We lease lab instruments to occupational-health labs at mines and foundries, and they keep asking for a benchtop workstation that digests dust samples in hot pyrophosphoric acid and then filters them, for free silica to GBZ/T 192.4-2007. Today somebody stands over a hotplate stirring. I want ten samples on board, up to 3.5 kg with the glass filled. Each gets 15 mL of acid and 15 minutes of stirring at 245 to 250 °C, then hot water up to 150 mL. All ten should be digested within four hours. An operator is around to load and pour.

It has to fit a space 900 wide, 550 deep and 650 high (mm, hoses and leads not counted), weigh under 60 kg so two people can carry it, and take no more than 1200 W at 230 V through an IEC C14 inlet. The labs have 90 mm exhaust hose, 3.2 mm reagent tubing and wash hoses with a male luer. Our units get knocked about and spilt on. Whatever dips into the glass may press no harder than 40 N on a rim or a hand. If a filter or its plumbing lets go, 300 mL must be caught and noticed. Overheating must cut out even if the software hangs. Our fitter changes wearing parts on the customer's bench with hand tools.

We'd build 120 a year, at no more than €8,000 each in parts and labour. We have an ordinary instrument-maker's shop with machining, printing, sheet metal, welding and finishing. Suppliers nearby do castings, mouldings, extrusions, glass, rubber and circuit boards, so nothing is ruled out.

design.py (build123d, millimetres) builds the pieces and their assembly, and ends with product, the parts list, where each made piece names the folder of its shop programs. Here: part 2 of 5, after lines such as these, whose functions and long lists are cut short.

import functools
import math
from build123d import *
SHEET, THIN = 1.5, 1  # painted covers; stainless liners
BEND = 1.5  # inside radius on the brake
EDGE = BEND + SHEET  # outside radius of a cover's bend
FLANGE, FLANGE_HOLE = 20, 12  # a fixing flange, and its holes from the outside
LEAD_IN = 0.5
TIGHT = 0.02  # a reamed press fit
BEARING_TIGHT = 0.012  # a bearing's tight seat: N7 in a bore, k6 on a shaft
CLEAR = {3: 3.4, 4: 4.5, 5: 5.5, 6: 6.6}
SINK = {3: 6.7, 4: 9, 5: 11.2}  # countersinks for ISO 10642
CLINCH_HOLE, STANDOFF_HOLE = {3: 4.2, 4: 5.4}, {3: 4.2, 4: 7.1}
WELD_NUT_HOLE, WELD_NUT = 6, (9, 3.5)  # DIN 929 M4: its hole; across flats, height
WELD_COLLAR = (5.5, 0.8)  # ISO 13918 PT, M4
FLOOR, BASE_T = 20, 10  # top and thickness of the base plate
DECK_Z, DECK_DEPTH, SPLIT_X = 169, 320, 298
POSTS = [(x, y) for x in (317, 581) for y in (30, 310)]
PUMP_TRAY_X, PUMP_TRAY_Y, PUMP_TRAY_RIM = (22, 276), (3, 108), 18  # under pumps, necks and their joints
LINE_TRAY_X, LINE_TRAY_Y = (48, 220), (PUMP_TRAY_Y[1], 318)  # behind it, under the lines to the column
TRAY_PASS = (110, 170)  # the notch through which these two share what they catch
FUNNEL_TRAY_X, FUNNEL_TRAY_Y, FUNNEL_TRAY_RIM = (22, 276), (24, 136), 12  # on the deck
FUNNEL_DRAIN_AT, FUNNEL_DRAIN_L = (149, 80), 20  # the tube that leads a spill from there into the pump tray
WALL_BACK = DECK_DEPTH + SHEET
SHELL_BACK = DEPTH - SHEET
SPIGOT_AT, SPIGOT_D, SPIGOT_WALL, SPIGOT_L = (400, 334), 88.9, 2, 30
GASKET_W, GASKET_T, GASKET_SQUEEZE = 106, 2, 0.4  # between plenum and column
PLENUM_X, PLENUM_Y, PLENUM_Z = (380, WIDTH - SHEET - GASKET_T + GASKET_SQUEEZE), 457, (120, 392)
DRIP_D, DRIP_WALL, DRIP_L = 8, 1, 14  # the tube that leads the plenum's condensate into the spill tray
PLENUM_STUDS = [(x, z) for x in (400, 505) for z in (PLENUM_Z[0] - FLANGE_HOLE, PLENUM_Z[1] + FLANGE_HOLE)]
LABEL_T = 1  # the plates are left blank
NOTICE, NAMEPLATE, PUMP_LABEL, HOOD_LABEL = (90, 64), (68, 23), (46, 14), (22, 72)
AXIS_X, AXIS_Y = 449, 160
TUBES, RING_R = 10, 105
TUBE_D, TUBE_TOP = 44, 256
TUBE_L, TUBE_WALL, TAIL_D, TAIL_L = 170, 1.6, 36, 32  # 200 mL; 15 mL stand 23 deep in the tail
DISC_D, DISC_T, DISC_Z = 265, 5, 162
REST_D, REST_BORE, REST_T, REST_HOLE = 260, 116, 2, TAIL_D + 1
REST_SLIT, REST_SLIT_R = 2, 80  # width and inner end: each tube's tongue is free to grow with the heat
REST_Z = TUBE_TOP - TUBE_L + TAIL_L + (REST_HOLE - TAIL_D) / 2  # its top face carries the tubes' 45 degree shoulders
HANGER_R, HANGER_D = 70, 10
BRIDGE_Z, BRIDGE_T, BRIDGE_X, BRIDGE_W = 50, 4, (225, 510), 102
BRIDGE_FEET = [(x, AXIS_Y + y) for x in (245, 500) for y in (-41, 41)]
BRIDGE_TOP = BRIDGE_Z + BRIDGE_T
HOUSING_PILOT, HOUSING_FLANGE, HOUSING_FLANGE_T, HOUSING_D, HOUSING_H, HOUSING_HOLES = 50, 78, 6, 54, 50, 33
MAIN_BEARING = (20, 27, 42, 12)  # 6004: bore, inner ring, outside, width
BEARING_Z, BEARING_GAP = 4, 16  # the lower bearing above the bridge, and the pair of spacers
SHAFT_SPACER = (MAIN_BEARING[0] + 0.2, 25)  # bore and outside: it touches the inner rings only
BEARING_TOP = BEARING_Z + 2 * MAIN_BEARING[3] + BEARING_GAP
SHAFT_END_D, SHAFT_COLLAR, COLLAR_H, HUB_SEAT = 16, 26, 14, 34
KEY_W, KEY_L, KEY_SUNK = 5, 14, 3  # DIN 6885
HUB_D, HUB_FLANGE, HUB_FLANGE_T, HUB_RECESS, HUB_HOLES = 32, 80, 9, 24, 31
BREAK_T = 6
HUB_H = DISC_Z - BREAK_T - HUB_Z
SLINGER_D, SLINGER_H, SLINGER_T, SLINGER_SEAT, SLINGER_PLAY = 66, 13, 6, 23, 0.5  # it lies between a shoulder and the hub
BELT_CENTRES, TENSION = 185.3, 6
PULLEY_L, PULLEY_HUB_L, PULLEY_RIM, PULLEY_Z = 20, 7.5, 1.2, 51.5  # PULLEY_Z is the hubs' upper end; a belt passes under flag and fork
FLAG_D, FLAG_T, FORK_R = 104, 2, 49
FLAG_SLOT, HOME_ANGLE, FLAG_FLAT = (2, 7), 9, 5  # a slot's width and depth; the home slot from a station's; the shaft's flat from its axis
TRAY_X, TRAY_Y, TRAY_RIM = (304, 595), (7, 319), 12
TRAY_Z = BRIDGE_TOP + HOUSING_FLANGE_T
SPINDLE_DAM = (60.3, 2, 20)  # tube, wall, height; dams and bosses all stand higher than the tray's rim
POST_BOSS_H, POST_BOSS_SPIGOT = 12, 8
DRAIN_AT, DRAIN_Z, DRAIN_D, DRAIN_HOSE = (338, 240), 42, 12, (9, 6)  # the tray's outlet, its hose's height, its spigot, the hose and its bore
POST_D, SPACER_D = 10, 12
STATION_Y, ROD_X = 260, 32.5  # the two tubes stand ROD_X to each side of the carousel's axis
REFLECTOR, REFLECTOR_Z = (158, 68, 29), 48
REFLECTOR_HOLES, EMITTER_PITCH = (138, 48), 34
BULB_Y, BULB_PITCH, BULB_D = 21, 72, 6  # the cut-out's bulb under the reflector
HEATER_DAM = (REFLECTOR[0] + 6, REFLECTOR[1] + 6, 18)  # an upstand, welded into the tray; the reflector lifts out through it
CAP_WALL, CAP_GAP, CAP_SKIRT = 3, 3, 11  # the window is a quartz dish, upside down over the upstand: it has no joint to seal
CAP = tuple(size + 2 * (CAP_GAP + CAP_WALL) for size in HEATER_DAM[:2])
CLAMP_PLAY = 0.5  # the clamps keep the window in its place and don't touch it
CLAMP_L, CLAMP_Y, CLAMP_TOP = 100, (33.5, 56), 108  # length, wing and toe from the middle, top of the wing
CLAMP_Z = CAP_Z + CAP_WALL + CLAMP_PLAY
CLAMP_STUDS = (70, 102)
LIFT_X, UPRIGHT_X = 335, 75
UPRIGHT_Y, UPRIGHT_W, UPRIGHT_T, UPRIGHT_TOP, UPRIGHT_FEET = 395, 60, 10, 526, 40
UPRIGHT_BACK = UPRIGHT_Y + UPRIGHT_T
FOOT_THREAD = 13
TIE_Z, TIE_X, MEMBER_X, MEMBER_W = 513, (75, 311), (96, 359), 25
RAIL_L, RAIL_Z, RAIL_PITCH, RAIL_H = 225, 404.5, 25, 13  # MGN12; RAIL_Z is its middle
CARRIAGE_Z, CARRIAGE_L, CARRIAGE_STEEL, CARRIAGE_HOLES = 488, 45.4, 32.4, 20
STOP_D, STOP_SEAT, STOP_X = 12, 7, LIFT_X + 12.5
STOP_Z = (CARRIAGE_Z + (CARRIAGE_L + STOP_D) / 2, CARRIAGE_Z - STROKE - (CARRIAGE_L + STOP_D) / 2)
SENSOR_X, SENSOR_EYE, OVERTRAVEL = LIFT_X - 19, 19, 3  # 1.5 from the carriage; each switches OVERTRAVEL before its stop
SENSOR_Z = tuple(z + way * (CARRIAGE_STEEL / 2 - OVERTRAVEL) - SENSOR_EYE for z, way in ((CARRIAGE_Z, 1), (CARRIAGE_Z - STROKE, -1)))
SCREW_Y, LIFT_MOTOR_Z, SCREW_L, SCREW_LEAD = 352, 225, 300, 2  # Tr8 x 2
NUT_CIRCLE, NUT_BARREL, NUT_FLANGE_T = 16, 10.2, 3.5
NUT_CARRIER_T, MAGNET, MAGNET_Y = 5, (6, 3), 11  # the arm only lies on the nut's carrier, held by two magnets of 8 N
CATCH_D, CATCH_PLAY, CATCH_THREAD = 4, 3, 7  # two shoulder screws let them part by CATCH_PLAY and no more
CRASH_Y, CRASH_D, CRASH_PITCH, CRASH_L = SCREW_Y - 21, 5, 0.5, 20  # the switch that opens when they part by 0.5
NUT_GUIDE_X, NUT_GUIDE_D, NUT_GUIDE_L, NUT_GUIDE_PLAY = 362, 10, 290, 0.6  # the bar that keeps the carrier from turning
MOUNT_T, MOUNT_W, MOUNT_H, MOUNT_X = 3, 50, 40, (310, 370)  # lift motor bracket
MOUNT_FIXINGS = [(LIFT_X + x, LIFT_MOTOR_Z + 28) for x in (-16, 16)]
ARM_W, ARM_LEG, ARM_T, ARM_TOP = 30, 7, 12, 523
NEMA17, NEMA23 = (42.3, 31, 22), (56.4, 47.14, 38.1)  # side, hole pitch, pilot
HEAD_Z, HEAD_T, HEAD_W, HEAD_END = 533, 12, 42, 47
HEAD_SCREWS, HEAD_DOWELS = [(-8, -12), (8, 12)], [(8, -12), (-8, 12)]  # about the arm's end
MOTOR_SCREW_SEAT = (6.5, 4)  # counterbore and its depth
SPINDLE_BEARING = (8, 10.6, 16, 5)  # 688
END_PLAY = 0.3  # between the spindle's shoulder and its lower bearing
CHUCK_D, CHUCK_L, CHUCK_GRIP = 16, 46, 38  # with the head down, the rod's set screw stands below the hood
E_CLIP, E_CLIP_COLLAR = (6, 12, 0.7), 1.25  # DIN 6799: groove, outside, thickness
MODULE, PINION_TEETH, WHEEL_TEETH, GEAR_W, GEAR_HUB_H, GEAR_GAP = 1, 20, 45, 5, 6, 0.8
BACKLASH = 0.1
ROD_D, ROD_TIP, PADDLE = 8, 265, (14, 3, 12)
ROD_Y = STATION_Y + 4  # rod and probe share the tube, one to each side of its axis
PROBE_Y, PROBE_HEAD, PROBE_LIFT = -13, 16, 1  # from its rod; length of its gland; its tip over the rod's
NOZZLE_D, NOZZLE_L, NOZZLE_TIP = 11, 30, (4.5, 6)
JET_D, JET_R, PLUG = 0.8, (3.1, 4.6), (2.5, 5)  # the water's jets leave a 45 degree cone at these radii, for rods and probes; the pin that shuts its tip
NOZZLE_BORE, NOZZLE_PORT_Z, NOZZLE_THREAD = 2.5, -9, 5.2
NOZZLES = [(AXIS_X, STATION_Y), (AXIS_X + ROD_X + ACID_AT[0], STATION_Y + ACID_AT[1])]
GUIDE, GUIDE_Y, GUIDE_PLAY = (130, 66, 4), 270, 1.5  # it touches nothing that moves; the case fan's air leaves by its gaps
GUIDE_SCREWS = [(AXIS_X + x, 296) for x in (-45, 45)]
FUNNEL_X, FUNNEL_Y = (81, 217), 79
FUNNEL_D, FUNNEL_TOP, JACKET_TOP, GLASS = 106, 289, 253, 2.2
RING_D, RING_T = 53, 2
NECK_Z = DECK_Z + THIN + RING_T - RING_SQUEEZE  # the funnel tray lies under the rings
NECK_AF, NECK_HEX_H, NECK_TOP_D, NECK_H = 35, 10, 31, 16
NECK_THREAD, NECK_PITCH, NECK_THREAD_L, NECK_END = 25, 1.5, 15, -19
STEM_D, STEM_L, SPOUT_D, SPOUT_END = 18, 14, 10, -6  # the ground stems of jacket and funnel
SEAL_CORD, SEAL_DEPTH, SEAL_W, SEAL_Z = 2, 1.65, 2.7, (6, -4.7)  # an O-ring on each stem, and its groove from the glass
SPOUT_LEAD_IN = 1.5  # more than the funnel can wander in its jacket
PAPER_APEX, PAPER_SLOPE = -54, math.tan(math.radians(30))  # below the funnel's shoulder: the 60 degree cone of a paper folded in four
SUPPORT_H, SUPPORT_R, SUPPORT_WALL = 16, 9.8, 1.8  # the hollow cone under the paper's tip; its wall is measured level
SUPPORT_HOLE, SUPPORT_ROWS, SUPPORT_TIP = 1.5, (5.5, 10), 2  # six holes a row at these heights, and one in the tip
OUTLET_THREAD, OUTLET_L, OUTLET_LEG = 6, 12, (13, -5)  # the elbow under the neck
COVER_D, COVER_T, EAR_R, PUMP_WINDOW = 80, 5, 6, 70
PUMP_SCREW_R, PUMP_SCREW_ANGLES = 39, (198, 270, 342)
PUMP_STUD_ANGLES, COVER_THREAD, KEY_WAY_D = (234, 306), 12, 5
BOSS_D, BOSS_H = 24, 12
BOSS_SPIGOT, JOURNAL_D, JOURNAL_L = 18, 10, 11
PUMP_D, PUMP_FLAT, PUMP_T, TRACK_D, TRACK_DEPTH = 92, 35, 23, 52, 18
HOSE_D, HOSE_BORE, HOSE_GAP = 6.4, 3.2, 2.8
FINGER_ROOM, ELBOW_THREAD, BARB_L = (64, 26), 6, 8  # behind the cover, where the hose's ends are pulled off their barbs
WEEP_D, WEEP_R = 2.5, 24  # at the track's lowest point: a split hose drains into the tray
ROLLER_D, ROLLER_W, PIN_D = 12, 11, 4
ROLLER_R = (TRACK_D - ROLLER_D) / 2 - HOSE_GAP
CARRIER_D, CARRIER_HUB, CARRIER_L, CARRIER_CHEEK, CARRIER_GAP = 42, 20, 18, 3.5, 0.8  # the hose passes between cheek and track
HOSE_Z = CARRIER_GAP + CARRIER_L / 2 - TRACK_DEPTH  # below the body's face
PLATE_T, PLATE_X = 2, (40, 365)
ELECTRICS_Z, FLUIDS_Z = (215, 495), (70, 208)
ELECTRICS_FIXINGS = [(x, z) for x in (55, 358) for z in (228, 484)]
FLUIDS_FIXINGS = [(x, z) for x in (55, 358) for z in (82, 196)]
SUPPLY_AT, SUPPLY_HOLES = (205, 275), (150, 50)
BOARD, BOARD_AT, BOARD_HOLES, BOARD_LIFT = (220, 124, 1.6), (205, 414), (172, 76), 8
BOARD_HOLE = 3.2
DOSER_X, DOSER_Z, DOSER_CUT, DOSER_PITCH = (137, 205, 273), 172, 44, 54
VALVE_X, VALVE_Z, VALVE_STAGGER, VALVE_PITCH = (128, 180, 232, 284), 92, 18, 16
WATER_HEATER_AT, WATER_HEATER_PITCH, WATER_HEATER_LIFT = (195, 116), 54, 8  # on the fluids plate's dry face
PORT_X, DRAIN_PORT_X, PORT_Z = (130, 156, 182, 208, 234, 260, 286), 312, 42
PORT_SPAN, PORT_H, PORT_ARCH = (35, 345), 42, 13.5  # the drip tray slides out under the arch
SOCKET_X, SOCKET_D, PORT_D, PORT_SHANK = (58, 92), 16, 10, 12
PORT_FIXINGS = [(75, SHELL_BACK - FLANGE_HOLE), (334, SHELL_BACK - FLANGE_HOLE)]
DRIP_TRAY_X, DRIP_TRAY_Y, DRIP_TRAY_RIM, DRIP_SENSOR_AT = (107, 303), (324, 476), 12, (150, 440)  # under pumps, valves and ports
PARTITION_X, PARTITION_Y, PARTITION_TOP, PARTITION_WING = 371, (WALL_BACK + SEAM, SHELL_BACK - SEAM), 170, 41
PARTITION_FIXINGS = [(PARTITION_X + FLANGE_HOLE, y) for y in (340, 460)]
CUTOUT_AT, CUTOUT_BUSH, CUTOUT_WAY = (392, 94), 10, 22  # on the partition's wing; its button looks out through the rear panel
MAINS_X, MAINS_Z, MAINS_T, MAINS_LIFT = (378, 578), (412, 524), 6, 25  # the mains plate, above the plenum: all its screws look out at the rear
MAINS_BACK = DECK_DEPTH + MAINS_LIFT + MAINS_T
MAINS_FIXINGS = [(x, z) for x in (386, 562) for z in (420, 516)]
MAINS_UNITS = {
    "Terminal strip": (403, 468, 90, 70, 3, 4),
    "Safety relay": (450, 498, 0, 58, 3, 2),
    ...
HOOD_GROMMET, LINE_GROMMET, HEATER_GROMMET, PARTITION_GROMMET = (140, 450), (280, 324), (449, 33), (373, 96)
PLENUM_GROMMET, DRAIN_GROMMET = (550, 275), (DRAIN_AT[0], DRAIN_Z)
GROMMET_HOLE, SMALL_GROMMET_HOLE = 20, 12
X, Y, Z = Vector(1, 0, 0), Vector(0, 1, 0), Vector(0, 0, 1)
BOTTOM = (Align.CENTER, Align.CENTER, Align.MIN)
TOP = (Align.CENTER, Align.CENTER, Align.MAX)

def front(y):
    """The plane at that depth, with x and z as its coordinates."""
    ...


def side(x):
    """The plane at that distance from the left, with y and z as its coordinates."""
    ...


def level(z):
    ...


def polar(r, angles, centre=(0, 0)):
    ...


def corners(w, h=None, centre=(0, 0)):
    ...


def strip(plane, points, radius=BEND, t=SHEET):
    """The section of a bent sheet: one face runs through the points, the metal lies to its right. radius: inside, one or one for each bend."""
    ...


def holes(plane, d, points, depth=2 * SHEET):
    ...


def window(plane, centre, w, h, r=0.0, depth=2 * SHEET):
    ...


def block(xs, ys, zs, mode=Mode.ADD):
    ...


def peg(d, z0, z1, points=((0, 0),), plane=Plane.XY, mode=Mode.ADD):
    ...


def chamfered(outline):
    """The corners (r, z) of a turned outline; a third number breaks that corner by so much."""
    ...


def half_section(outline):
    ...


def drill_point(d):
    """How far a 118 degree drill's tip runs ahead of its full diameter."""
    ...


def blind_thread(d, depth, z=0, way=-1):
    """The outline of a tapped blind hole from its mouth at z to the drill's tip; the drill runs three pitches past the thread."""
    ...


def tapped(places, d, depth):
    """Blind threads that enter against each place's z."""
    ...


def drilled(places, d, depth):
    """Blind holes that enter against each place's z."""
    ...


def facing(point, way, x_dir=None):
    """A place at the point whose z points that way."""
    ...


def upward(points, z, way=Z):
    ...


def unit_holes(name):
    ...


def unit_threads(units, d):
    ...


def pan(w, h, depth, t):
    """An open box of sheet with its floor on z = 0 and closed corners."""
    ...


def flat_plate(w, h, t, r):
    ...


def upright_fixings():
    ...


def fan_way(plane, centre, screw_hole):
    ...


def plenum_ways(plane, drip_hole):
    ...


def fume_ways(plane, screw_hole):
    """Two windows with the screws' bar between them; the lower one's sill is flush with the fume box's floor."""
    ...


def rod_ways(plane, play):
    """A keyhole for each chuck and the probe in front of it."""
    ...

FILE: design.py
def make_nameplate():
    return flat_plate(*NAMEPLATE, LABEL_T, 2)


def make_pump_label():
    return flat_plate(*PUMP_LABEL, LABEL_T, 2)


def make_hood_label():
    return flat_plate(*HOOD_LABEL, LABEL_T, 1)


# ---- Filter stations: z = 0 is the neck's seat on the red ring. The funnel's spout seals in the neck, so the pump sucks through the paper
def neck_outline():
    corner, root, end = NECK_AF / math.sqrt(3), NECK_THREAD / 2 - 1.1, -NECK_THREAD_L
    inside = [(OUTLET_THREAD / 2, NECK_END), (OUTLET_THREAD / 2, NECK_END + OUTLET_L)]  # tapped
    floor = NECK_H - STEM_L - 1
    for d, low, seal, high in ((SPOUT_D, NECK_END + OUTLET_L, SEAL_Z[1], (floor, SPOUT_LEAD_IN)), (STEM_D, floor, SEAL_Z[0], (NECK_H, 1))):
        bore, groove = d / 2 + 0.15, d / 2 + SEAL_DEPTH
        inside += [(bore, low), (bore, seal), (groove, seal), (groove, seal + SEAL_W), (bore, seal + SEAL_W), (bore, *high)]
    outside = [(NECK_TOP_D / 2, NECK_H, 2), (NECK_TOP_D / 2, NECK_HEX_H), (corner, NECK_HEX_H, 1), (corner, 0)]
    below = [(root, 0), (root, -3), (NECK_THREAD / 2, -3), (NECK_THREAD / 2, end, 1.2), (9, end), (9, NECK_END, LEAD_IN)]
    return inside + outside + below


def make_funnel_neck():
    with BuildPart() as neck:
        revolve(half_section(neck_outline()), Axis.Z)
        with BuildSketch():
            Circle(NECK_AF)
            RegularPolygon(NECK_AF / 2, 6, major_radius=False, mode=Mode.SUBTRACT)
        extrude(amount=NECK_HEX_H, mode=Mode.SUBTRACT)
    return neck.part


def make_neck_ring():
    with BuildPart() as ring:
        with BuildSketch():
            Circle(RING_D / 2)
            Circle(NECK_THREAD / 2 + 0.25, mode=Mode.SUBTRACT)
        extrude(amount=-RING_T)
    return ring.part


def make_funnel_tray():  # drawn in its place on the deck, where the necks clamp it; its corners are welded shut and its rim is ground round
    (left, right), (start, end) = FUNNEL_TRAY_X, FUNNEL_TRAY_Y
    with BuildPart() as tray:
        with Locations(((left + right) / 2, (start + end) / 2, DECK_Z)):
            add(pan(right - left, end - start, FUNNEL_TRAY_RIM, THIN))
        holes(level(DECK_Z), NECK_THREAD + 0.5, [(x, FUNNEL_Y) for x in FUNNEL_X])
        holes(level(DECK_Z), DRIP_D + 0.1, [FUNNEL_DRAIN_AT])
    return tray.part


def make_funnel_drain():
    return make_ring(DRIP_D - 2 * DRIP_WALL, DRIP_D, FUNNEL_DRAIN_L)


def make_funnel_jacket():
    r, top, stem = FUNNEL_D / 2, JACKET_TOP - NECK_Z, STEM_D / 2
    outside = [(44, top), (r, top, 1.5), (r, top - 15), (stem + 1.5, NECK_H + 8), (stem + 1.5, NECK_H), (stem, NECK_H), (stem, NECK_H - STEM_L, 0.8)]
    inside = [(stem - GLASS, NECK_H - STEM_L), (stem - GLASS, NECK_H + 7.5), (r - 3, top - 14.5), (r - 3, top - 4), (44, top - 4)]
    with BuildPart() as jacket:
        revolve(half_section(outside + inside), Axis.Z)
    return jacket.part


def make_funnel():  # z = 0 is the shoulder that lies on the jacket
    r, top, spout, end = FUNNEL_D / 2, FUNNEL_TOP - JACKET_TOP, SPOUT_D / 2, NECK_Z + SPOUT_END - JACKET_TOP
    on_cone = lambda radius, wall=0, lower=0: (radius, PAPER_APEX + (radius - wall) / PAPER_SLOPE - lower)
    pocket, seat, gap = SUPPORT_R + 0.2, SUPPORT_R - 1, 3  # the support lies flush on a narrow seat, with a gap for the filtrate below it
    outside = [(r, top, 0.6), (r, top - 18), (46, 4), (46, 0), (43, 0), (43, -5), (32, -5), (spout, PAPER_APEX - 2), (spout, end, 0.8)]
    socket = [on_cone(3, SUPPORT_WALL, gap), on_cone(seat, SUPPORT_WALL, gap), on_cone(seat, SUPPORT_WALL), on_cone(pocket, SUPPORT_WALL), on_cone(pocket)]
    inside = [(3, end), *socket, on_cone(32), (44, 5.5), (r - GLASS, top - 17.5), (r - GLASS, top, 0.6)]
    with BuildPart() as funnel:
        revolve(half_section(outside + inside), Axis.Z)
    return funnel.part


SUPPORT_HOLES = [  # on the outer cone, and square to it
    Rot(Z=turn + 30 * row) * facing((z * PAPER_SLOPE + SUPPORT_WALL, 0, z), (1, 0, -PAPER_SLOPE), Y) for row, z in enumerate(SUPPORT_ROWS) for turn in range(0, 360, 60)
]


def support_outline():  # z = 0 is the paper's tip
    tip = SUPPORT_TIP / 2
    return [(tip, 0), (tip, tip / PAPER_SLOPE), (SUPPORT_H * PAPER_SLOPE, SUPPORT_H), (SUPPORT_R, SUPPORT_H), (SUPPORT_R, (SUPPORT_R - SUPPORT_WALL) / PAPER_SLOPE), (SUPPORT_WALL, 0)]


def make_paper_support():
    with BuildPart() as support:
        revolve(half_section(support_outline()), Axis.Z)
        with Locations(*SUPPORT_HOLES):
            Hole(SUPPORT_HOLE / 2, SUPPORT_WALL + 0.3)
    return support.part


# ---- Suction pumps: z is the axis, and the hose leaves upwards along y
HOSE_R = (TRACK_D - HOSE_D) / 2
ROLLER_ANGLES = (30, 150, 270)


def pump_face():
    with BuildSketch() as face:
        Circle(PUMP_D / 2)
        with Locations((0, PUMP_FLAT)):
            Rectangle(PUMP_D, PUMP_D, align=(Align.CENTER, Align.MIN), mode=Mode.SUBTRACT)
    return face.sketch


def finger_room():
    with BuildSketch() as room:
        RectangleRounded(*FINGER_ROOM, 4.5, align=(Align.CENTER, Align.MIN))
    return room.sketch


def make_pump_body():  # its face lies on z = 0
    with BuildPart() as body:
        extrude(pump_face(), amount=PUMP_T, dir=-Z)
        peg(TRACK_D, -TRACK_DEPTH, 0, mode=Mode.SUBTRACT)
        extrude(finger_room(), amount=TRACK_DEPTH, dir=-Z, mode=Mode.SUBTRACT)
        holes(front(PUMP_FLAT), ELBOW_THREAD, [(-HOSE_R, HOSE_Z), (HOSE_R, HOSE_Z)], PUMP_FLAT - FINGER_ROOM[1])  # tapped
        holes(level(0), NEMA17[2] + 0.1, [(0, 0)], PUMP_T)
        holes(level(0), WEEP_D, [(0, -WEEP_R)], PUMP_T)
        with Locations(*upward(corners(NEMA17[1]), -TRACK_DEPTH)):
            CounterSinkHole(CLEAR[3] / 2, SINK[3] / 2, PUMP_T - TRACK_DEPTH, 90)
        tapped(upward(polar(PUMP_SCREW_R, PUMP_SCREW_ANGLES), 0), 3, COVER_THREAD)
        holes(level(0), CLEAR[3], polar(PUMP_SCREW_R + 1, PUMP_STUD_ANGLES), PUMP_T)
        holes(front(PUMP_FLAT), KEY_WAY_D, [(0, HOSE_Z)], PUMP_FLAT - FINGER_ROOM[1])  # way for the key to the set screw
    return body.part


def carrier_outline():
    r, hub, journal, deep = CARRIER_D / 2, CARRIER_HUB / 2, JOURNAL_D / 2 - 0.1, CARRIER_L + 2
    bore = [(2.5, 0, 0.3), (2.5, deep - 1), (2.4, deep - 1), (2.4, deep), (0, deep + drill_point(4.8))]
    cheeks = [(r, CARRIER_L, LEAD_IN), (r, CARRIER_L - CARRIER_CHEEK), (hub, CARRIER_L - CARRIER_CHEEK), (hub, CARRIER_CHEEK), (r, CARRIER_CHEEK), (r, 0, LEAD_IN)]
    return [*bore, (0, CARRIER_L + JOURNAL_L), (journal, CARRIER_L + JOURNAL_L, 0.8), (journal, CARRIER_L), *cheeks]


def make_roller_carrier():
    with BuildPart() as carrier:
        revolve(half_section(carrier_outline()), Axis.Z)
        holes(level(0), PIN_D - TIGHT, polar(ROLLER_R, ROLLER_ANGLES), CARRIER_L)  # reamed
        peg(3, -1, -CARRIER_HUB / 2 - 1, [(0, CARRIER_L / 2)], Plane.XZ, Mode.SUBTRACT)  # set screw
    return carrier.part


def roller_outline():
    w = ROLLER_W - 0.4
    return [(PIN_D / 2 + 0.05, 0), (PIN_D / 2 + 0.05, w), (ROLLER_D / 2, w, LEAD_IN), (ROLLER_D / 2, 0, LEAD_IN)]


def make_roller():
    with BuildPart() as roller:
        revolve(half_section(roller_outline()), Axis.Z)
    return roller.part


def make_pump_cover():
    ears = polar(PUMP_SCREW_R, PUMP_SCREW_ANGLES)
    with BuildPart() as cover:
        with BuildSketch():
            Circle(COVER_D / 2)
            with Locations(*ears):
                Circle(EAR_R + 1)
        extrude(amount=COVER_T)
        holes(level(0), CLEAR[3], ears, COVER_T)
        holes(level(0), BOSS_SPIGOT + 0.3, [(0, 0)], COVER_T)
    return cover.part


def boss_outline():
    bore, top = JOURNAL_D / 2, COVER_T + BOSS_H
    return [(bore, 0, LEAD_IN), (bore, JOURNAL_L), (0, JOURNAL_L + drill_point(JOURNAL_D)), (0, top), (BOSS_D / 2, top, 1.5), (BOSS_D / 2, COVER_T), (BOSS_SPIGOT / 2, COVER_T), (BOSS_SPIGOT / 2, 0, LEAD_IN)]


def make_pump_boss():  # steadies the carrier's outer end
    with BuildPart() as boss:
        revolve(half_section(boss_outline()), Axis.Z)
    return boss.part


# ---- Carousel
TUBE_PLACES = polar(RING_R, range(0, 360, 360 // TUBES))
HANGERS = polar(HANGER_R, (90, 198, 342))  # both sets are uneven, so that hub, disc and rest go together in one way only
HUB_SCREWS = polar(HUB_HOLES, (18, 162, 270))
HOUSING_SCREWS = polar(HOUSING_HOLES, (45, 135, 225, 315))
MOTOR_X = AXIS_X - BELT_CENTRES


def make_sample_tube():  # its rim lies on z = 0
    centre = TAIL_D / 2 - TUBE_L
    with BuildPart() as tube:
        with BuildSketch(Plane.XZ):
            for wall, mode in ((0, Mode.ADD), (TUBE_WALL, Mode.SUBTRACT)):
                r, tail, knee = TUBE_D / 2 - wall, TAIL_D / 2 - wall, TAIL_L - TUBE_L + wall * math.tan(math.radians(22.5))
                Polygon((0, centre), (tail, centre), (tail, knee), (r, knee + r - tail), (r, 0), (0, 0), align=None, mode=mode)
                with Locations((0, centre)):
                    Circle(tail, mode=mode)
            split(bisect_by=Plane.YZ)
        revolve(axis=Axis.Z)
    return tube.part


def make_carousel_disc():
    with BuildPart() as disc:
        Cylinder(DISC_D / 2, DISC_T, align=BOTTOM)
        holes(level(0), TUBE_D + 1, TUBE_PLACES, DISC_T)
        holes(level(0), HUB_RECESS, [(0, 0)], DISC_T)  # reamed
        with Locations(*upward(HANGERS + HUB_SCREWS, DISC_T)):
            CounterSinkHole(CLEAR[4] / 2, SINK[4] / 2, counter_sink_angle=90)
    return disc.part


def make_tube_rest():
    with BuildPart() as rest:
        Cylinder(REST_D / 2, REST_T, align=TOP)
        holes(level(0), REST_BORE, [(0, 0)])
        holes(level(0), REST_HOLE, TUBE_PLACES)
        holes(level(0), CLEAR[4], HANGERS)
        with BuildSketch(), PolarLocations(REST_SLIT_R, TUBES, 180 / TUBES):
            Rectangle(REST_D / 2, REST_SLIT, align=(Align.MIN, Align.CENTER))
            Circle(REST_SLIT)
        extrude(amount=-REST_T, mode=Mode.SUBTRACT)
    return rest.part


def pillar_outline(length):
    """A round pillar, tapped M4 at both ends."""
    return [*blind_thread(4, 12, 0, 1), *blind_thread(4, 12, length)[::-1], (HANGER_D / 2, length, LEAD_IN), (HANGER_D / 2, 0, LEAD_IN)]


def hanger_outline():
    return pillar_outline(DISC_Z - REST_Z)


def make_rest_hanger():
    with BuildPart() as hanger:
        revolve(half_section(hanger_outline()), Axis.Z)
    return hanger.part


def break_outline():
    pilot = HUB_RECESS / 2 - 0.05
    return [(0, -2), (0, BREAK_T + DISC_T), (pilot, BREAK_T + DISC_T, LEAD_IN), (pilot, BREAK_T), (HUB_FLANGE / 2, BREAK_T, LEAD_IN), (HUB_FLANGE / 2, 0, LEAD_IN), (pilot, 0), (pilot, -2, LEAD_IN)]


def make_heat_break():
    with BuildPart() as washer:
        revolve(half_section(break_outline()), Axis.Z)
        holes(level(0), CLEAR[4], HUB_SCREWS, BREAK_T)
    return washer.part


def hub_outline():
    bore, floor, under = SHAFT_END_D / 2, HUB_SEAT + 1, HUB_H - HUB_FLANGE_T
    return [(bore, 0, LEAD_IN), (bore, floor), (HUB_RECESS / 2, floor), (HUB_RECESS / 2, HUB_H, LEAD_IN), (HUB_FLANGE / 2, HUB_H, LEAD_IN), (HUB_FLANGE / 2, under, LEAD_IN), (HUB_D / 2, under), (HUB_D / 2, 0, LEAD_IN)]


KEY_TOP = SHAFT_END_D / 2 + KEY_W - KEY_SUNK + 0.3  # a hub's keyway, from the axis


def make_carousel_hub():
    with BuildPart() as hub:
        revolve(half_section(hub_outline()), Axis.Z)
        block((0, KEY_TOP), (-KEY_W / 2, KEY_W / 2), (0, HUB_SEAT + 1), Mode.SUBTRACT)
        holes(level(HUB_H), 4, HUB_SCREWS, HUB_FLANGE_T)
    return hub.part


FLAG_Z = PULLEY_Z - PULLEY_L  # its top face
SHAFT_LOW, SHAFT_HIGH = FLAG_Z - FLAG_T + 0.3 - BRIDGE_TOP, BEARING_TOP + COLLAR_H + HUB_SEAT  # from the bridge's top
KEY_Z = (PULLEY_Z - PULLEY_L / 2 - BRIDGE_TOP, SHAFT_HIGH - HUB_SEAT / 2)


def shaft_outline():
    end, seat, collar, hub = SHAFT_END_D / 2 - 0.01, (MAIN_BEARING[0] + BEARING_TIGHT) / 2, SHAFT_COLLAR / 2, BEARING_TOP + COLLAR_H
    shoulder, floor = hub - SLINGER_PLAY - SLINGER_T, EXTERNAL_CIRCLIP_GROOVE / 2
    upper = [(end, SHAFT_HIGH, LEAD_IN), (end, hub), (SLINGER_SEAT / 2, hub, LEAD_IN), (SLINGER_SEAT / 2, shoulder), (collar, shoulder), (collar, BEARING_TOP)]
    groove = [(seat, BEARING_Z), (floor, BEARING_Z), (floor, BEARING_Z - 1.3), (seat, BEARING_Z - 1.3)]  # DIN 471 20 x 1.2
    lower = [(seat, PULLEY_Z - BRIDGE_TOP, LEAD_IN), (end, PULLEY_Z - BRIDGE_TOP), (end, SHAFT_LOW, 0.3)]
    return [*blind_thread(5, 11, SHAFT_LOW, 1), *blind_thread(5, 11, SHAFT_HIGH)[::-1], *upper, (seat, BEARING_TOP), *groove, *lower]


def make_carousel_shaft():
    with BuildPart() as shaft:
        revolve(half_section(shaft_outline()), Axis.Z)
        with BuildSketch(side(SHAFT_END_D / 2 - KEY_SUNK)), Locations(*[(0, z) for z in KEY_Z]):
            SlotOverall(KEY_L, KEY_W, rotation=90)
        extrude(amount=KEY_SUNK, mode=Mode.SUBTRACT)
        block((FLAG_FLAT, SHAFT_END_D), (-SHAFT_END_D, SHAFT_END_D), (SHAFT_LOW, SHAFT_LOW + FLAG_T), Mode.SUBTRACT)  # clocks the flag
    return shaft.part


def housing_outline():
    seat, lip, pilot = MAIN_BEARING[2] / 2, MAIN_BEARING[2] / 2 - 2.5, HOUSING_PILOT / 2 - 0.02
    groove = [(seat, BEARING_TOP), (seat + 1.25, BEARING_TOP), (seat + 1.25, BEARING_TOP + 1.85), (seat, BEARING_TOP + 1.85)]  # DIN 472 42 x 1.75
    outside = [(HOUSING_D / 2, HOUSING_H, 1), (HOUSING_D / 2, HOUSING_FLANGE_T), (HOUSING_FLANGE / 2, HOUSING_FLANGE_T, LEAD_IN), (HOUSING_FLANGE / 2, 0, LEAD_IN), (pilot, 0), (pilot, -3, LEAD_IN)]
    return [(lip, -3), (lip, BEARING_Z), (seat, BEARING_Z), *groove, (seat, HOUSING_H, 1), *outside]


def make_bearing_housing():
    with BuildPart() as housing:
        revolve(half_section(housing_outline()), Axis.Z)
        holes(level(0), 4, HOUSING_SCREWS, HOUSING_FLANGE_T)
    return housing.part


def sleeve_outline(bore, d, length):
    return [(bore / 2, 0), (bore / 2, length), (d / 2, length, LEAD_IN), (d / 2, 0, LEAD_IN)]


def bearing_spacer_outline():
    return sleeve_outline(MAIN_BEARING[2] - 6, MAIN_BEARING[2] - 0.2, BEARING_GAP)


def make_bearing_spacer():
    with BuildPart() as spacer:
        revolve(half_section(bearing_spacer_outline()), Axis.Z)
    return spacer.part


def shaft_spacer_outline():
    return sleeve_outline(*SHAFT_SPACER, BEARING_GAP)


def make_shaft_spacer():  # the lower bearing is pressed home against it, so no force passes the balls
    with BuildPart() as spacer:
        revolve(half_section(shaft_spacer_outline()), Axis.Z)
    return spacer.part


def bridge_spacer_outline():
    return sleeve_outline(CLEAR[5], SPACER_D, BRIDGE_Z - FLOOR)


def make_bridge_spacer():
    with BuildPart() as spacer:
        revolve(half_section(bridge_spacer_outline()), Axis.Z)
    return spacer.part


def slinger_outline():
    bore, r = SLINGER_SEAT / 2 - 0.05, SLINGER_D / 2
    return [(bore, -SLINGER_T, LEAD_IN), (bore, 0), (r, 0, 2), (r, -SLINGER_H), (r - 3, -SLINGER_H), (r - 3, -SLINGER_T)]


def make_slinger():
    with BuildPart() as slinger:
        revolve(half_section(slinger_outline()), Axis.Z)
    return slinger.part


def make_bridge():
    with BuildPart() as bridge:
        with BuildSketch(level(BRIDGE_Z)):
            with Locations((sum(BRIDGE_X) / 2, AXIS_Y)):
                RectangleRounded(BRIDGE_X[1] - BRIDGE_X[0], BRIDGE_W, 8)
            with Locations((MOTOR_X + 1, AXIS_Y)):  # the motor slides to tension the belt
                SlotCenterToCenter(TENSION, NEMA23[2] + 0.3, mode=Mode.SUBTRACT)
                with Locations(*corners(NEMA23[1])):
                    SlotCenterToCenter(TENSION, CLEAR[5], mode=Mode.SUBTRACT)
        extrude(amount=BRIDGE_T)
        holes(level(BRIDGE_Z), HOUSING_PILOT + 0.2, [(AXIS_X, AXIS_Y)], BRIDGE_T)
        holes(level(BRIDGE_Z), CLEAR[4], [(AXIS_X + x, AXIS_Y + y) for x, y in HOUSING_SCREWS], BRIDGE_T)
        holes(level(BRIDGE_Z), CLEAR[5], BRIDGE_FEET, BRIDGE_T)
        holes(level(BRIDGE_Z), 3, unit_holes("Home fork"), BRIDGE_T)  # tapped
    return bridge.part

def make_home_flag():  # a slot for each station, which the fork must see before the head may sink, and one more for home
    width, depth = FLAG_SLOT
    with BuildSketch() as seat:
        Circle(SHAFT_END_D / 2 + 0.05)
        split(bisect_by=side(FLAG_FLAT + 0.05), keep=Keep.BOTTOM)
    with BuildPart() as flag:
        with BuildSketch():
            Circle(FLAG_D / 2)
            add(seat.sketch, mode=Mode.SUBTRACT)
            for count, first in ((TUBES, 180), (1, HOME_ANGLE + 180)):
                with PolarLocations(FLAG_D / 2, count, first):
                    Rectangle(2 * depth, width, mode=Mode.SUBTRACT)
        extrude(amount=-FLAG_T)
    return flag.part


TRAY_HOLE, TRAY_WINDOW = HOUSING_D + 0.5, (HEATER_DAM[0] - 2 * THIN, HEATER_DAM[1] - 2 * THIN)


def make_spill_tray():  # drawn as folded: the corners' slits are welded shut afterwards
    middle = (sum(TRAY_X) / 2, sum(TRAY_Y) / 2, TRAY_Z)
    with BuildPart() as tray:
        with Locations(middle):
            add(pan(TRAY_X[1] - TRAY_X[0], TRAY_Y[1] - TRAY_Y[0], TRAY_RIM, THIN))
        holes(level(TRAY_Z), TRAY_HOLE, [(AXIS_X, AXIS_Y)])
        holes(level(TRAY_Z), POST_BOSS_SPIGOT + 0.1, POSTS, THIN)
        holes(level(TRAY_Z), DRAIN_D + 0.1, [DRAIN_AT], THIN)
        window(level(TRAY_Z), (AXIS_X, STATION_Y), *TRAY_WINDOW, BEND)
    return tray.part


CLAMP_HOLES = corners(*CLAMP_STUDS)[1::2]


def make_heater_dam():  # one of the upstand's two halves
    w, d, height = HEATER_DAM
    with BuildPart() as dam:
        extrude(strip(level(0), [(-w / 2, 0), (-w / 2, d / 2), (w / 2, d / 2), (w / 2, 0)], t=THIN), amount=height, dir=Z)
    return dam.part


def make_heater_window():  # z = 0 lies on the upstand; what is spilt on it runs off its skirt into the tray
    w, d = CAP
    with BuildPart() as cap:
        with BuildSketch(level(CAP_WALL)):
            RectangleRounded(w, d, 2 * CAP_WALL)
        extrude(amount=-CAP_WALL - CAP_SKIRT)
        fillet(cap.edges().group_by(Axis.Z)[-1], CAP_WALL)
        with BuildSketch():
            RectangleRounded(w - 2 * CAP_WALL, d - 2 * CAP_WALL, CAP_WALL)
        extrude(amount=-CAP_SKIRT, mode=Mode.SUBTRACT)
    return cap.part


def make_window_clamp():  # z = 0 lies over the window; the toe stands in the tray, and the wing turns the emitters' heat to the tubes' tails
    (wing, toe), leg, foot = CLAMP_Y, CAP[1] / 2 + CLAMP_PLAY + THIN, TRAY_Z + 2 * THIN - CLAMP_Z
    path = [(wing + THIN, CLAMP_TOP - CLAMP_Z), (wing + THIN, THIN), (leg, THIN), (leg, foot), (toe, foot)]
    with BuildPart() as clamp:
        extrude(strip(side(-CLAMP_L / 2), path, t=THIN), amount=CLAMP_L, dir=X)
        holes(level(foot), WELD_COLLAR[0] + 0.3, CLAMP_HOLES)
    return clamp.part


def make_spindle_dam():
    d, wall, height = SPINDLE_DAM
    return make_ring(d - 2 * wall, d, height)


def post_boss_outline():
    bore, spigot = CLEAR[5] / 2, POST_BOSS_SPIGOT / 2
    return [(bore, -THIN), (bore, POST_BOSS_H), (POST_D / 2, POST_BOSS_H, 0.3), (POST_D / 2, 0), (spigot, 0), (spigot, -THIN, 0.2)]


def make_post_boss():  # welded into the tray, it keeps the aluminium post and its hole out of the acid
    with BuildPart() as boss:
        revolve(half_section(post_boss_outline()), Axis.Z)
    return boss.part


POST_Z = TRAY_Z + THIN + POST_BOSS_H
POST_L, POST_STUD = DECK_Z - SHEET - POST_Z, 20
TOMMY_D, TOMMY_Z = 3.5, POST_L - 25  # hole for a tommy bar


def stud_outline(length):
    """An M5 stud below z = 0, with its relief."""
    return [(1.9, 0), (1.9, -1.6), (2.5, -1.6), (2.5, -length, 0.6), (0, -length)]


def post_outline():
    return [*blind_thread(4, 10, POST_L)[::-1], (POST_D / 2, POST_L, LEAD_IN), (POST_D / 2, 0, LEAD_IN), *stud_outline(POST_STUD)]


def make_deck_post():
    with BuildPart() as post:
        revolve(half_section(post_outline()), Axis.Z)
        holes(front(0), TOMMY_D, [(0, TOMMY_Z)], POST_D)
    return post.part


EMITTERS = [(-ROD_X, 0), (ROD_X, 0)]
EMITTER_SCREWS = [p for centre in EMITTERS for p in polar(EMITTER_PITCH / 2, (0, 180), centre)]
BULB_SCREWS = polar(BULB_PITCH / 2, (0, 180), (0, BULB_Y))


def make_reflector():
    with BuildPart() as reflector:
        add(pan(*REFLECTOR, THIN))
        holes(level(0), CLEAR[4], [*corners(*REFLECTOR_HOLES), *EMITTER_SCREWS])
        holes(level(0), 16, EMITTERS)
        holes(level(0), 2.3, BULB_SCREWS)
    return reflector.part


# ---- Frame
RAIL_HOLES = [(LIFT_X, RAIL_Z + RAIL_PITCH * k) for k in range(-4, 5)]
LIFT_TAPPINGS = [*RAIL_HOLES, *((SENSOR_X, z) for z in SENSOR_Z)]
STOPS = [(STOP_X, z) for z in STOP_Z]


def upright_holes(x):
    """What both uprights have: threads in the foot, threads for plates and cross member, and the tie's hole."""
    kinds = upright_fixings(), [*ELECTRICS_FIXINGS, *FLUIDS_FIXINGS, *((at, TIE_Z) for at in MEMBER_X)], [(at, TIE_Z) for at in TIE_X]
    return [[p for p in points if abs(p[0] - x) < UPRIGHT_W / 2] for points in kinds]


def upright(x):
    feet, tappings, ties = upright_holes(x)
    with BuildPart() as bar:
        block((x - UPRIGHT_W / 2, x + UPRIGHT_W / 2), (UPRIGHT_Y, UPRIGHT_BACK), (FLOOR, UPRIGHT_TOP))
        tapped(upward(feet, FLOOR, -Z), 5, FOOT_THREAD)
        holes(front(UPRIGHT_Y), 4, tappings, UPRIGHT_T)
        holes(front(UPRIGHT_Y), CLEAR[4], ties, UPRIGHT_T)
    return bar.part


def make_left_upright():
    return upright(UPRIGHT_X)


def make_lift_upright():
    with BuildPart() as bar:
        add(upright(LIFT_X))
        holes(front(UPRIGHT_Y), 3, LIFT_TAPPINGS, UPRIGHT_T)
        holes(front(UPRIGHT_Y), 4, MOUNT_FIXINGS, UPRIGHT_T)
        holes(front(UPRIGHT_Y), 5, STOPS, UPRIGHT_T)
    return bar.part


def make_cross_member():
    with BuildPart() as bar:
        block((UPRIGHT_X - UPRIGHT_W / 2, LIFT_X + UPRIGHT_W / 2), (UPRIGHT_BACK, UPRIGHT_BACK + UPRIGHT_T), (TIE_Z - MEMBER_W / 2, TIE_Z + MEMBER_W / 2))
        holes(front(UPRIGHT_BACK), CLEAR[4], [(x, TIE_Z) for x in TIE_X + MEMBER_X], UPRIGHT_T)
    return bar.part


def tie_outline():
    return pillar_outline(UPRIGHT_Y - WALL_BACK)


def make_frame_tie():
    with BuildPart() as tie:
        revolve(half_section(tie_outline()), Axis.Z)
    return tie.part


def make_plenum():  # a box of its own, which leads fumes and hot air to the fan; its corners and its face are welded tight
    (left, right), (low, high) = PLENUM_X, PLENUM_Z
    with BuildPart() as plenum:
        with Locations(facing(((left + right) / 2, PLENUM_Y, (low + high) / 2), -Y)):
            add(pan(right - left, high - low, PLENUM_Y - WALL_BACK - THIN, THIN))
        fan_way(side(right), SPIGOT_AT, WELD_NUT_HOLE)
        holes(front(PLENUM_Y), SMALL_GROMMET_HOLE, [PLENUM_GROMMET])
    return plenum.part


def make_plenum_face():
    (left, right), (low, high) = PLENUM_X, PLENUM_Z
    with BuildPart() as face:
        with BuildSketch(front(WALL_BACK)), Locations(((left + right) / 2, (low + high) / 2)):
            RectangleRounded(right - left, high - low + 2 * FLANGE, 3)
        extrude(amount=-THIN)
        plenum_ways(front(WALL_BACK), DRIP_D + 0.1)
        fume_ways(front(WALL_BACK), WELD_NUT_HOLE)
        holes(front(WALL_BACK), CLEAR[4], PLENUM_STUDS)
    return face.part


def make_plenum_drain():
    return make_ring(DRIP_D - 2 * DRIP_WALL, DRIP_D, DRIP_L)


def make_plenum_gasket():
    with BuildPart() as gasket:
        add(flat_plate(GASKET_W, GASKET_W, GASKET_T, 3))
        fan_way(level(0), (0, 0), CLEAR[4])
    return gasket.part


def make_partition():  # between the wet bay and the mains' inlet, switch and filter, from wall to rear panel
    start, end = PARTITION_Y
    with BuildPart() as partition:
        extrude(strip(front(start), [(PARTITION_X + FLANGE, FLOOR), (PARTITION_X, FLOOR), (PARTITION_X, PARTITION_TOP)]), amount=end - EDGE - 1 - start, dir=Y)
        path = [(PARTITION_X, end - FLANGE), (PARTITION_X, end), (PARTITION_X + PARTITION_WING, end)]
        extrude(strip(level(FLOOR + EDGE + 1), path), amount=PARTITION_TOP - FLOOR - EDGE - 1, dir=Z)
        holes(level(FLOOR), CLEAR[4], PARTITION_FIXINGS)
        holes(side(PARTITION_X), GROMMET_HOLE, [PARTITION_GROMMET])
        holes(front(end), CUTOUT_BUSH + 0.2, [CUTOUT_AT])
    return partition.part


def make_port_bracket():
    with BuildPart() as bracket:
        extrude(strip(side(PORT_SPAN[0]), [(SHELL_BACK, FLOOR + PORT_H), (SHELL_BACK, FLOOR), (SHELL_BACK - FLANGE, FLOOR)]), amount=PORT_SPAN[1] - PORT_SPAN[0], dir=X)
        block((DRIP_TRAY_X[0] - 1, DRIP_TRAY_X[1] + 1), (SHELL_BACK - FLANGE, SHELL_BACK), (FLOOR, FLOOR + PORT_ARCH), Mode.SUBTRACT)
        holes(level(FLOOR), CLEAR[4], PORT_FIXINGS)
        holes(front(SHELL_BACK), PORT_D + 0.2, [(x, PORT_Z) for x in (*PORT_X, DRAIN_PORT_X)])
        holes(front(SHELL_BACK), SOCKET_D + 0.2, [(x, PORT_Z) for x in SOCKET_X])
    return bracket.part


def make_drip_tray():  # it holds 320 mL; the corners' slits are welded shut
    (left, right), (start, end) = DRIP_TRAY_X, DRIP_TRAY_Y
    return pan(right - left, end - start, DRIP_TRAY_RIM, THIN)


def leak_tray(xs, ys):
    """One of the two trays under the filter deck, with its half of the notch between them."""
    with BuildPart() as tray:
        with Locations((sum(xs) / 2, sum(ys) / 2, FLOOR)):
            add(pan(xs[1] - xs[0], ys[1] - ys[0], PUMP_TRAY_RIM, THIN))
        block(TRAY_PASS, (PUMP_TRAY_Y[1] - 1.5 * THIN, PUMP_TRAY_Y[1] + 1.5 * THIN), (FLOOR + 3 * THIN, FLOOR + PUMP_TRAY_RIM + 1), Mode.SUBTRACT)
    return tray.part


def make_pump_tray():
    return leak_tray(PUMP_TRAY_X, PUMP_TRAY_Y)


def make_line_tray():
    return leak_tray(LINE_TRAY_X, LINE_TRAY_Y)


def make_mains_plate():  # it also cools the solid-state relays
    with BuildPart() as plate:
        with BuildSketch(front(MAINS_BACK)), Locations((sum(MAINS_X) / 2, sum(MAINS_Z) / 2)):
            RectangleRounded(MAINS_X[1] - MAINS_X[0], MAINS_Z[1] - MAINS_Z[0], 4)
        extrude(amount=MAINS_T)
        holes(front(MAINS_BACK), CLEAR[4], MAINS_FIXINGS, MAINS_T)
        for d in (3, 4):
            holes(front(MAINS_BACK), d, unit_threads(MAINS_UNITS, d), MAINS_T)  # tapped
    return plate.part


def frame_plate(heights, fixings):
    with BuildPart() as plate:
        with BuildSketch(front(UPRIGHT_BACK)), Locations((sum(PLATE_X) / 2, sum(heights) / 2)):
            RectangleRounded(PLATE_X[1] - PLATE_X[0], heights[1] - heights[0], 4)
        extrude(amount=-PLATE_T)
        holes(front(UPRIGHT_BACK), CLEAR[4], fixings)
    return plate.part


BOARD_FIXINGS = [*corners(*BOARD_HOLES), *polar(BOARD_HOLES[1] / 2, (90, 270))]
DOSER_FIXINGS = [p for x in DOSER_X for p in polar(DOSER_PITCH / 2, (0, 180), (x, DOSER_Z))]
VALVE_AT = [(x, VALVE_Z + VALVE_STAGGER * (k % 2)) for k, x in enumerate(VALVE_X)]
VALVE_FIXINGS = [p for at in VALVE_AT for p in polar(VALVE_PITCH / 2, (0, 180), at)]
WATER_HEATER_FIXINGS = polar(WATER_HEATER_PITCH / 2, (90, 270), WATER_HEATER_AT)


def make_electrics_plate():
    with BuildPart() as plate:
        add(frame_plate(ELECTRICS_Z, ELECTRICS_FIXINGS))
        holes(front(UPRIGHT_BACK), CLEAR[4], corners(*SUPPLY_HOLES, SUPPLY_AT))
        holes(front(UPRIGHT_BACK), STANDOFF_HOLE[3], [(BOARD_AT[0] + x, BOARD_AT[1] + z) for x, z in BOARD_FIXINGS])
    return plate.part


def make_fluids_plate():
    with BuildPart() as plate:
        add(frame_plate(FLUIDS_Z, FLUIDS_FIXINGS))
        for x in DOSER_X:
            window(front(UPRIGHT_BACK), (x, DOSER_Z), DOSER_CUT, DOSER_CUT, 3)
        holes(front(UPRIGHT_BACK), CLINCH_HOLE[3], DOSER_FIXINGS)
        holes(front(UPRIGHT_BACK), CLEAR[3], VALVE_FIXINGS)
        holes(front(UPRIGHT_BACK), STANDOFF_HOLE[4], WATER_HEATER_FIXINGS)
    return plate.part


def make_controller_board():
    with BuildPart() as board:
        Box(*BOARD, align=BOTTOM)
        holes(level(0), BOARD_HOLE, BOARD_FIXINGS)
    return board.part


# ---- Lift
def make_motor_mount():
    with BuildPart() as mount:
        path = [(UPRIGHT_Y, LIFT_MOTOR_Z + MOUNT_H), (UPRIGHT_Y, LIFT_MOTOR_Z), (SCREW_Y - MOUNT_W / 2, LIFT_MOTOR_Z)]
        extrude(strip(side(MOUNT_X[0]), path, MOUNT_T, MOUNT_T), amount=MOUNT_X[1] - MOUNT_X[0], dir=X)
        holes(level(LIFT_MOTOR_Z), CLEAR[4], [(NUT_GUIDE_X, SCREW_Y)], MOUNT_T)
        holes(level(LIFT_MOTOR_Z), NEMA17[2] + 0.3, [(LIFT_X, SCREW_Y)], MOUNT_T)
        holes(level(LIFT_MOTOR_Z), CLEAR[3], corners(NEMA17[1], centre=(LIFT_X, SCREW_Y)), MOUNT_T)
        holes(front(UPRIGHT_Y), CLEAR[4], MOUNT_FIXINGS, MOUNT_T)
    return mount.part


ARM_BACK = UPRIGHT_Y - RAIL_H
NUT_SCREWS = polar(NUT_CIRCLE / 2, (45, 135, 225, 315), (LIFT_X, SCREW_Y))
NUT_Z = ARM_TOP - ARM_T - NUT_CARRIER_T
NUT_SOCKET = (NUT_BARREL + 0.8, NUT_BARREL + 2.8)  # the nut's barrel finds its way back into the arm: bore and countersink
MAGNETS = upward(polar(MAGNET_Y, (90, 270), (LIFT_X, SCREW_Y)), ARM_TOP - ARM_T, -Z)
NUT_GUIDE_THREAD = 12
CATCHES = [(LIFT_X + way * MAGNET_Y, SCREW_Y + way * MAGNET_Y) for way in (-1, 1)]
CARRIAGE_SCREWS = corners(CARRIAGE_HOLES, centre=(LIFT_X, CARRIAGE_Z))


def arm_profile():
    tip, under, foot = ROD_Y - HEAD_W / 2, ARM_TOP - ARM_T, CARRIAGE_Z - CARRIAGE_HOLES / 2 - 6
    with BuildSketch(side(LIFT_X - ARM_W / 2)) as profile:
        Polygon((tip, under), (ARM_BACK - ARM_LEG, under), (ARM_BACK - ARM_LEG, foot), (ARM_BACK, foot), (ARM_BACK, ARM_TOP), (tip, ARM_TOP), align=None)
        fillet(profile.vertices().sort_by_distance((ARM_BACK - ARM_LEG, under, 0))[0], 7)
    return profile.sketch


def make_lift_arm():
    with BuildPart() as arm:
        extrude(arm_profile(), amount=ARM_W, dir=X)
        holes(front(ARM_BACK), CLEAR[3], CARRIAGE_SCREWS, ARM_LEG)
        with Locations(*upward([(LIFT_X, SCREW_Y)], ARM_TOP - ARM_T, -Z)):
            CounterSinkHole(NUT_SOCKET[0] / 2, NUT_SOCKET[1] / 2, ARM_T, 90)
        drilled(MAGNETS, MAGNET[0] + 0.1, MAGNET[1])
        tapped(upward(CATCHES, ARM_TOP - ARM_T, -Z), 3, CATCH_THREAD + 1)
        holes(level(ARM_TOP), 5, [(LIFT_X + x, ROD_Y + y) for x, y in HEAD_SCREWS], ARM_T)
        holes(level(ARM_TOP), PIN_D - TIGHT, [(LIFT_X + x, ROD_Y + y) for x, y in HEAD_DOWELS], ARM_T)
    return arm.part


def make_nut_carrier():  # it lifts the arm and pulls it down by the magnets; if they part, its switch stops the lift
    start, end = LIFT_X - ARM_W / 2, NUT_GUIDE_X + NUT_GUIDE_D / 2
    near, far = CRASH_Y - CRASH_D - 1, SCREW_Y + ARM_W / 2 + 1
    with BuildPart() as carrier:
        with BuildSketch(level(NUT_Z)):
            with Locations(((start + end) / 2, (near + far) / 2)):
                RectangleRounded(end - start, far - near, 3)
            with Locations((end, SCREW_Y)):
                SlotCenterToCenter(NUT_GUIDE_D, NUT_GUIDE_D + NUT_GUIDE_PLAY, mode=Mode.SUBTRACT)
        extrude(amount=NUT_CARRIER_T)
        holes(level(NUT_Z), NUT_BARREL + 0.2, [(LIFT_X, SCREW_Y)], NUT_CARRIER_T)
        holes(level(NUT_Z), 3, NUT_SCREWS, NUT_CARRIER_T)
        holes(level(NUT_Z), CLEAR[CATCH_D], CATCHES, NUT_CARRIER_T)
        holes(level(NUT_Z), CRASH_D, [(LIFT_X, CRASH_Y)], NUT_CARRIER_T)  # tapped
    return carrier.part


def make_nut_guide():
    with BuildPart() as bar:
        Cylinder(NUT_GUIDE_D / 2, NUT_GUIDE_L, align=BOTTOM)
        tapped(upward([(0, 0)], 0, -Z), 4, NUT_GUIDE_THREAD)
    return bar.part


# ---- Stirring head: the origin is the middle of the motor's face
HEAD_ARM_X = LIFT_X - AXIS_X
HEAD_FOOT = HEAD_Z - ARM_TOP
SPINDLES = [(-ROD_X, 0), (ROD_X, 0)]
PROBE_HOLES = [(x, PROBE_Y) for x, _ in SPINDLES]
CLIP_AT = (HEAD_ARM_X + 30, 12)


def head_outline():
    left = HEAD_ARM_X - ARM_W / 2
    with BuildSketch() as outline, Locations(((left + HEAD_END) / 2, 0)):
        RectangleRounded(HEAD_END - left, HEAD_W, 3)
    return outline.sketch


def make_head_plate():
    _, _, outside, width = SPINDLE_BEARING
    with BuildPart() as plate:
        extrude(head_outline(), amount=HEAD_T)
        extrude(head_outline(), amount=-HEAD_FOOT)
        block((HEAD_ARM_X + ARM_W / 2, HEAD_END), (-HEAD_W, HEAD_W), (-HEAD_FOOT, 0), Mode.SUBTRACT)
        holes(level(0), NEMA17[2] + 0.1, [(0, 0)], HEAD_T)
        with Locations(*upward(SPINDLES, HEAD_T)):
            CounterBoreHole(outside / 2 - 1, (outside - BEARING_TIGHT) / 2, 2 * width)
        with Locations(*upward(corners(NEMA17[1]), HEAD_T)):
            CounterBoreHole(CLEAR[3] / 2, MOTOR_SCREW_SEAT[0] / 2, MOTOR_SCREW_SEAT[1])
        holes(level(0), 4, [*PROBE_HOLES, CLIP_AT], HEAD_T)
        holes(level(0), CLEAR[5], [(HEAD_ARM_X + x, y) for x, y in HEAD_SCREWS], HEAD_T)
        holes(level(0), PIN_D + 0.05, [(HEAD_ARM_X + x, y) for x, y in HEAD_DOWELS], HEAD_T)
    return plate.part


GEAR_L = GEAR_GAP + GEAR_W + GEAR_HUB_H
GEAR_SCREW_Z = GEAR_L - GEAR_HUB_H / 2
CHUCK_SCREW_Z, FLAT_DEPTH, FLAT_L = 7 - CHUCK_L, 0.5, 4
SPINDLE_TOP = HEAD_T + GEAR_L + E_CLIP[2] + 0.05 + E_CLIP_COLLAR


def spindle_outline():
    journal, shoulder, seat, grip = SPINDLE_BEARING[0] / 2, SPINDLE_BEARING[1] / 2 - 0.1, HEAD_T - 2 * SPINDLE_BEARING[3] - END_PLAY, CHUCK_GRIP - CHUCK_L
    bore = [(ROD_D / 2 + 0.05, -CHUCK_L, LEAD_IN), (ROD_D / 2 + 0.05, grip), (0, grip + drill_point(ROD_D + 0.1))]
    groove = [(journal, SPINDLE_TOP - E_CLIP_COLLAR), (E_CLIP[0] / 2, SPINDLE_TOP - E_CLIP_COLLAR), (E_CLIP[0] / 2, HEAD_T + GEAR_L), (journal, HEAD_T + GEAR_L)]  # it hangs on this clip
    return [*bore, (0, SPINDLE_TOP), (journal, SPINDLE_TOP, 0.3), *groove, (journal, seat), (shoulder, seat), (shoulder, -1), (CHUCK_D / 2, -1, LEAD_IN), (CHUCK_D / 2, -CHUCK_L, LEAD_IN)]


def make_stirrer_spindle():
    with BuildPart() as spindle:
        revolve(half_section(spindle_outline()), Axis.Z)
        block((-CHUCK_D, CHUCK_D), (-CHUCK_D, FLAT_DEPTH - SPINDLE_BEARING[0] / 2), (HEAD_T + GEAR_SCREW_Z - FLAT_L / 2, HEAD_T + GEAR_SCREW_Z + FLAT_L / 2), Mode.SUBTRACT)
        peg(4, 2, CHUCK_D / 2 + 1, [(0, CHUCK_SCREW_Z)], Plane.XZ, Mode.SUBTRACT)
    return spindle.part


def gear_outline(teeth, bore, hub):
    tip, top, foot = MODULE * (teeth / 2 + 1), GEAR_GAP + GEAR_W, SPINDLE_BEARING[1] / 2 - 0.1
    return [(bore / 2, 0, 0.3), (bore / 2, GEAR_L), (hub / 2, GEAR_L, LEAD_IN), (hub / 2, top), (tip, top), (tip, GEAR_GAP), (foot, GEAR_GAP), (foot, 0)]


def tooth_gaps(teeth):
    """The gaps of a 20 degree involute wheel that has a tooth on +x."""
    pitch, angle = MODULE * teeth / 2, math.radians(20)
    base, root, tip = pitch * math.cos(angle), pitch - 1.25 * MODULE, pitch + 1.2 * MODULE
    involute = lambda r: math.tan(a := math.acos(min(base / r, 1))) - a
    half = lambda r: (math.pi * MODULE / 2 + BACKLASH) / (2 * pitch) + involute(r) - involute(pitch)
    start = max(base, root)
    flank = [(r * math.cos(half(r)), r * math.sin(half(r))) for r in (start, pitch, tip)]
    foot = (root * math.cos(half(start)), root * math.sin(half(start)))
    with BuildSketch() as gap:
        with BuildLine():
            ThreePointArc(*flank)
            Polyline(flank[2], (flank[2][0], 0))
            Polyline((foot[0], 0), *([foot] if start > root else []), flank[0])
            mirror(about=Plane.XZ)
        make_face()
    with BuildSketch(level(GEAR_GAP)) as gaps, PolarLocations(0, teeth, 180 / teeth):
        add(gap.sketch)
    return gaps.sketch


WHEEL = (WHEEL_TEETH, SPINDLE_BEARING[0] + 0.05, 23)  # teeth, bore, hub
PINION = (PINION_TEETH, 5.02, 14)


def gear(teeth, bore, hub):
    with BuildPart() as wheel:
        revolve(half_section(gear_outline(teeth, bore, hub)), Axis.Z)
        extrude(tooth_gaps(teeth), amount=GEAR_W, dir=Z, mode=Mode.SUBTRACT)
        peg(3, 1, hub / 2 + 1, [(0, GEAR_SCREW_Z)], Plane.XZ, Mode.SUBTRACT)  # set screw
    return wheel.part


def make_stirrer_wheel():
    return gear(*WHEEL)


def make_stirrer_pinion():
    return gear(*PINION)


def make_guide_plate():
    with BuildPart() as plate:
        with Locations((0, GUIDE_Y - ROD_Y)):
            add(flat_plate(*GUIDE, 4))
        extrude(rod_ways(level(0), GUIDE_PLAY), amount=GUIDE[2], dir=Z, mode=Mode.SUBTRACT)
        holes(level(0), 10, [(x - AXIS_X, y - ROD_Y) for x, y in NOZZLES], GUIDE[2])
        holes(level(0), CLEAR[3], [(x - AXIS_X, y - ROD_Y) for x, y in GUIDE_SCREWS], GUIDE[2])
    return plate.part


NOZZLE_PORT = facing((0, NOZZLE_D / 2, NOZZLE_PORT_Z), Y)


PLUGGED_BORE = PLUG[0] - 0.2
JET_ANGLES = [(a := math.degrees(math.atan2(y - STATION_Y, ROD_X)), 180 - a) for y in (ROD_Y, ROD_Y + PROBE_Y)]  # at the rods, at the probes
JETS = [[Rot(Z=a) * facing((r, 0, r - NOZZLE_D / 2 - NOZZLE_L + 1), (1, 0, -1), Y) for a in pair] for r, pair in zip(JET_R, JET_ANGLES)]
JET_DEPTHS = [round(r * math.sqrt(2) - 1, 1) for r in JET_R]


def nozzle_outline(rinsing=False):
    tip_d, tip_l = NOZZLE_TIP
    end, reach, bore = -NOZZLE_L - tip_l, NOZZLE_PORT_Z + 1.5, PLUGGED_BORE if rinsing else NOZZLE_BORE
    stud = [(r, -z) for r, z in chamfered(stud_outline(5))][::-1]
    if rinsing:
        seat = (PLUG[0] - TIGHT) / 2
        mouth = [(seat, end), (seat, end + PLUG[1] + 0.5), (bore / 2, end + PLUG[1] + 0.5)]
        shoulder = [(NOZZLE_D / 2, 1 - NOZZLE_L), (tip_d / 2, 1 - NOZZLE_L - (NOZZLE_D - tip_d) / 2)]
    else:
        mouth, shoulder = [(bore / 2, end)], [(NOZZLE_D / 2, -NOZZLE_L, LEAD_IN), (tip_d / 2, -NOZZLE_L)]
    return [*mouth, (bore / 2, reach), (0, reach + drill_point(bore)), *stud, (NOZZLE_D / 2, 0, 0.3), *shoulder, (tip_d / 2, end, 0.3)]


def make_dosing_nozzle():
    with BuildPart() as nozzle:
        revolve(half_section(nozzle_outline()), Axis.Z)
        tapped([NOZZLE_PORT], 4, NOZZLE_THREAD)  # for the line's nipple
    return nozzle.part


def make_rinse_nozzle():  # its water runs down rods and probes into their own tubes: it dilutes while they stir, and rinses them as they rise
    with BuildPart() as nozzle:
        revolve(half_section(nozzle_outline(rinsing=True)), Axis.Z)
        tapped([NOZZLE_PORT], 4, NOZZLE_THREAD)  # for the line's nipple
        for pair, depth in zip(JETS, JET_DEPTHS):
            drilled(pair, JET_D, depth)
    return nozzle.part
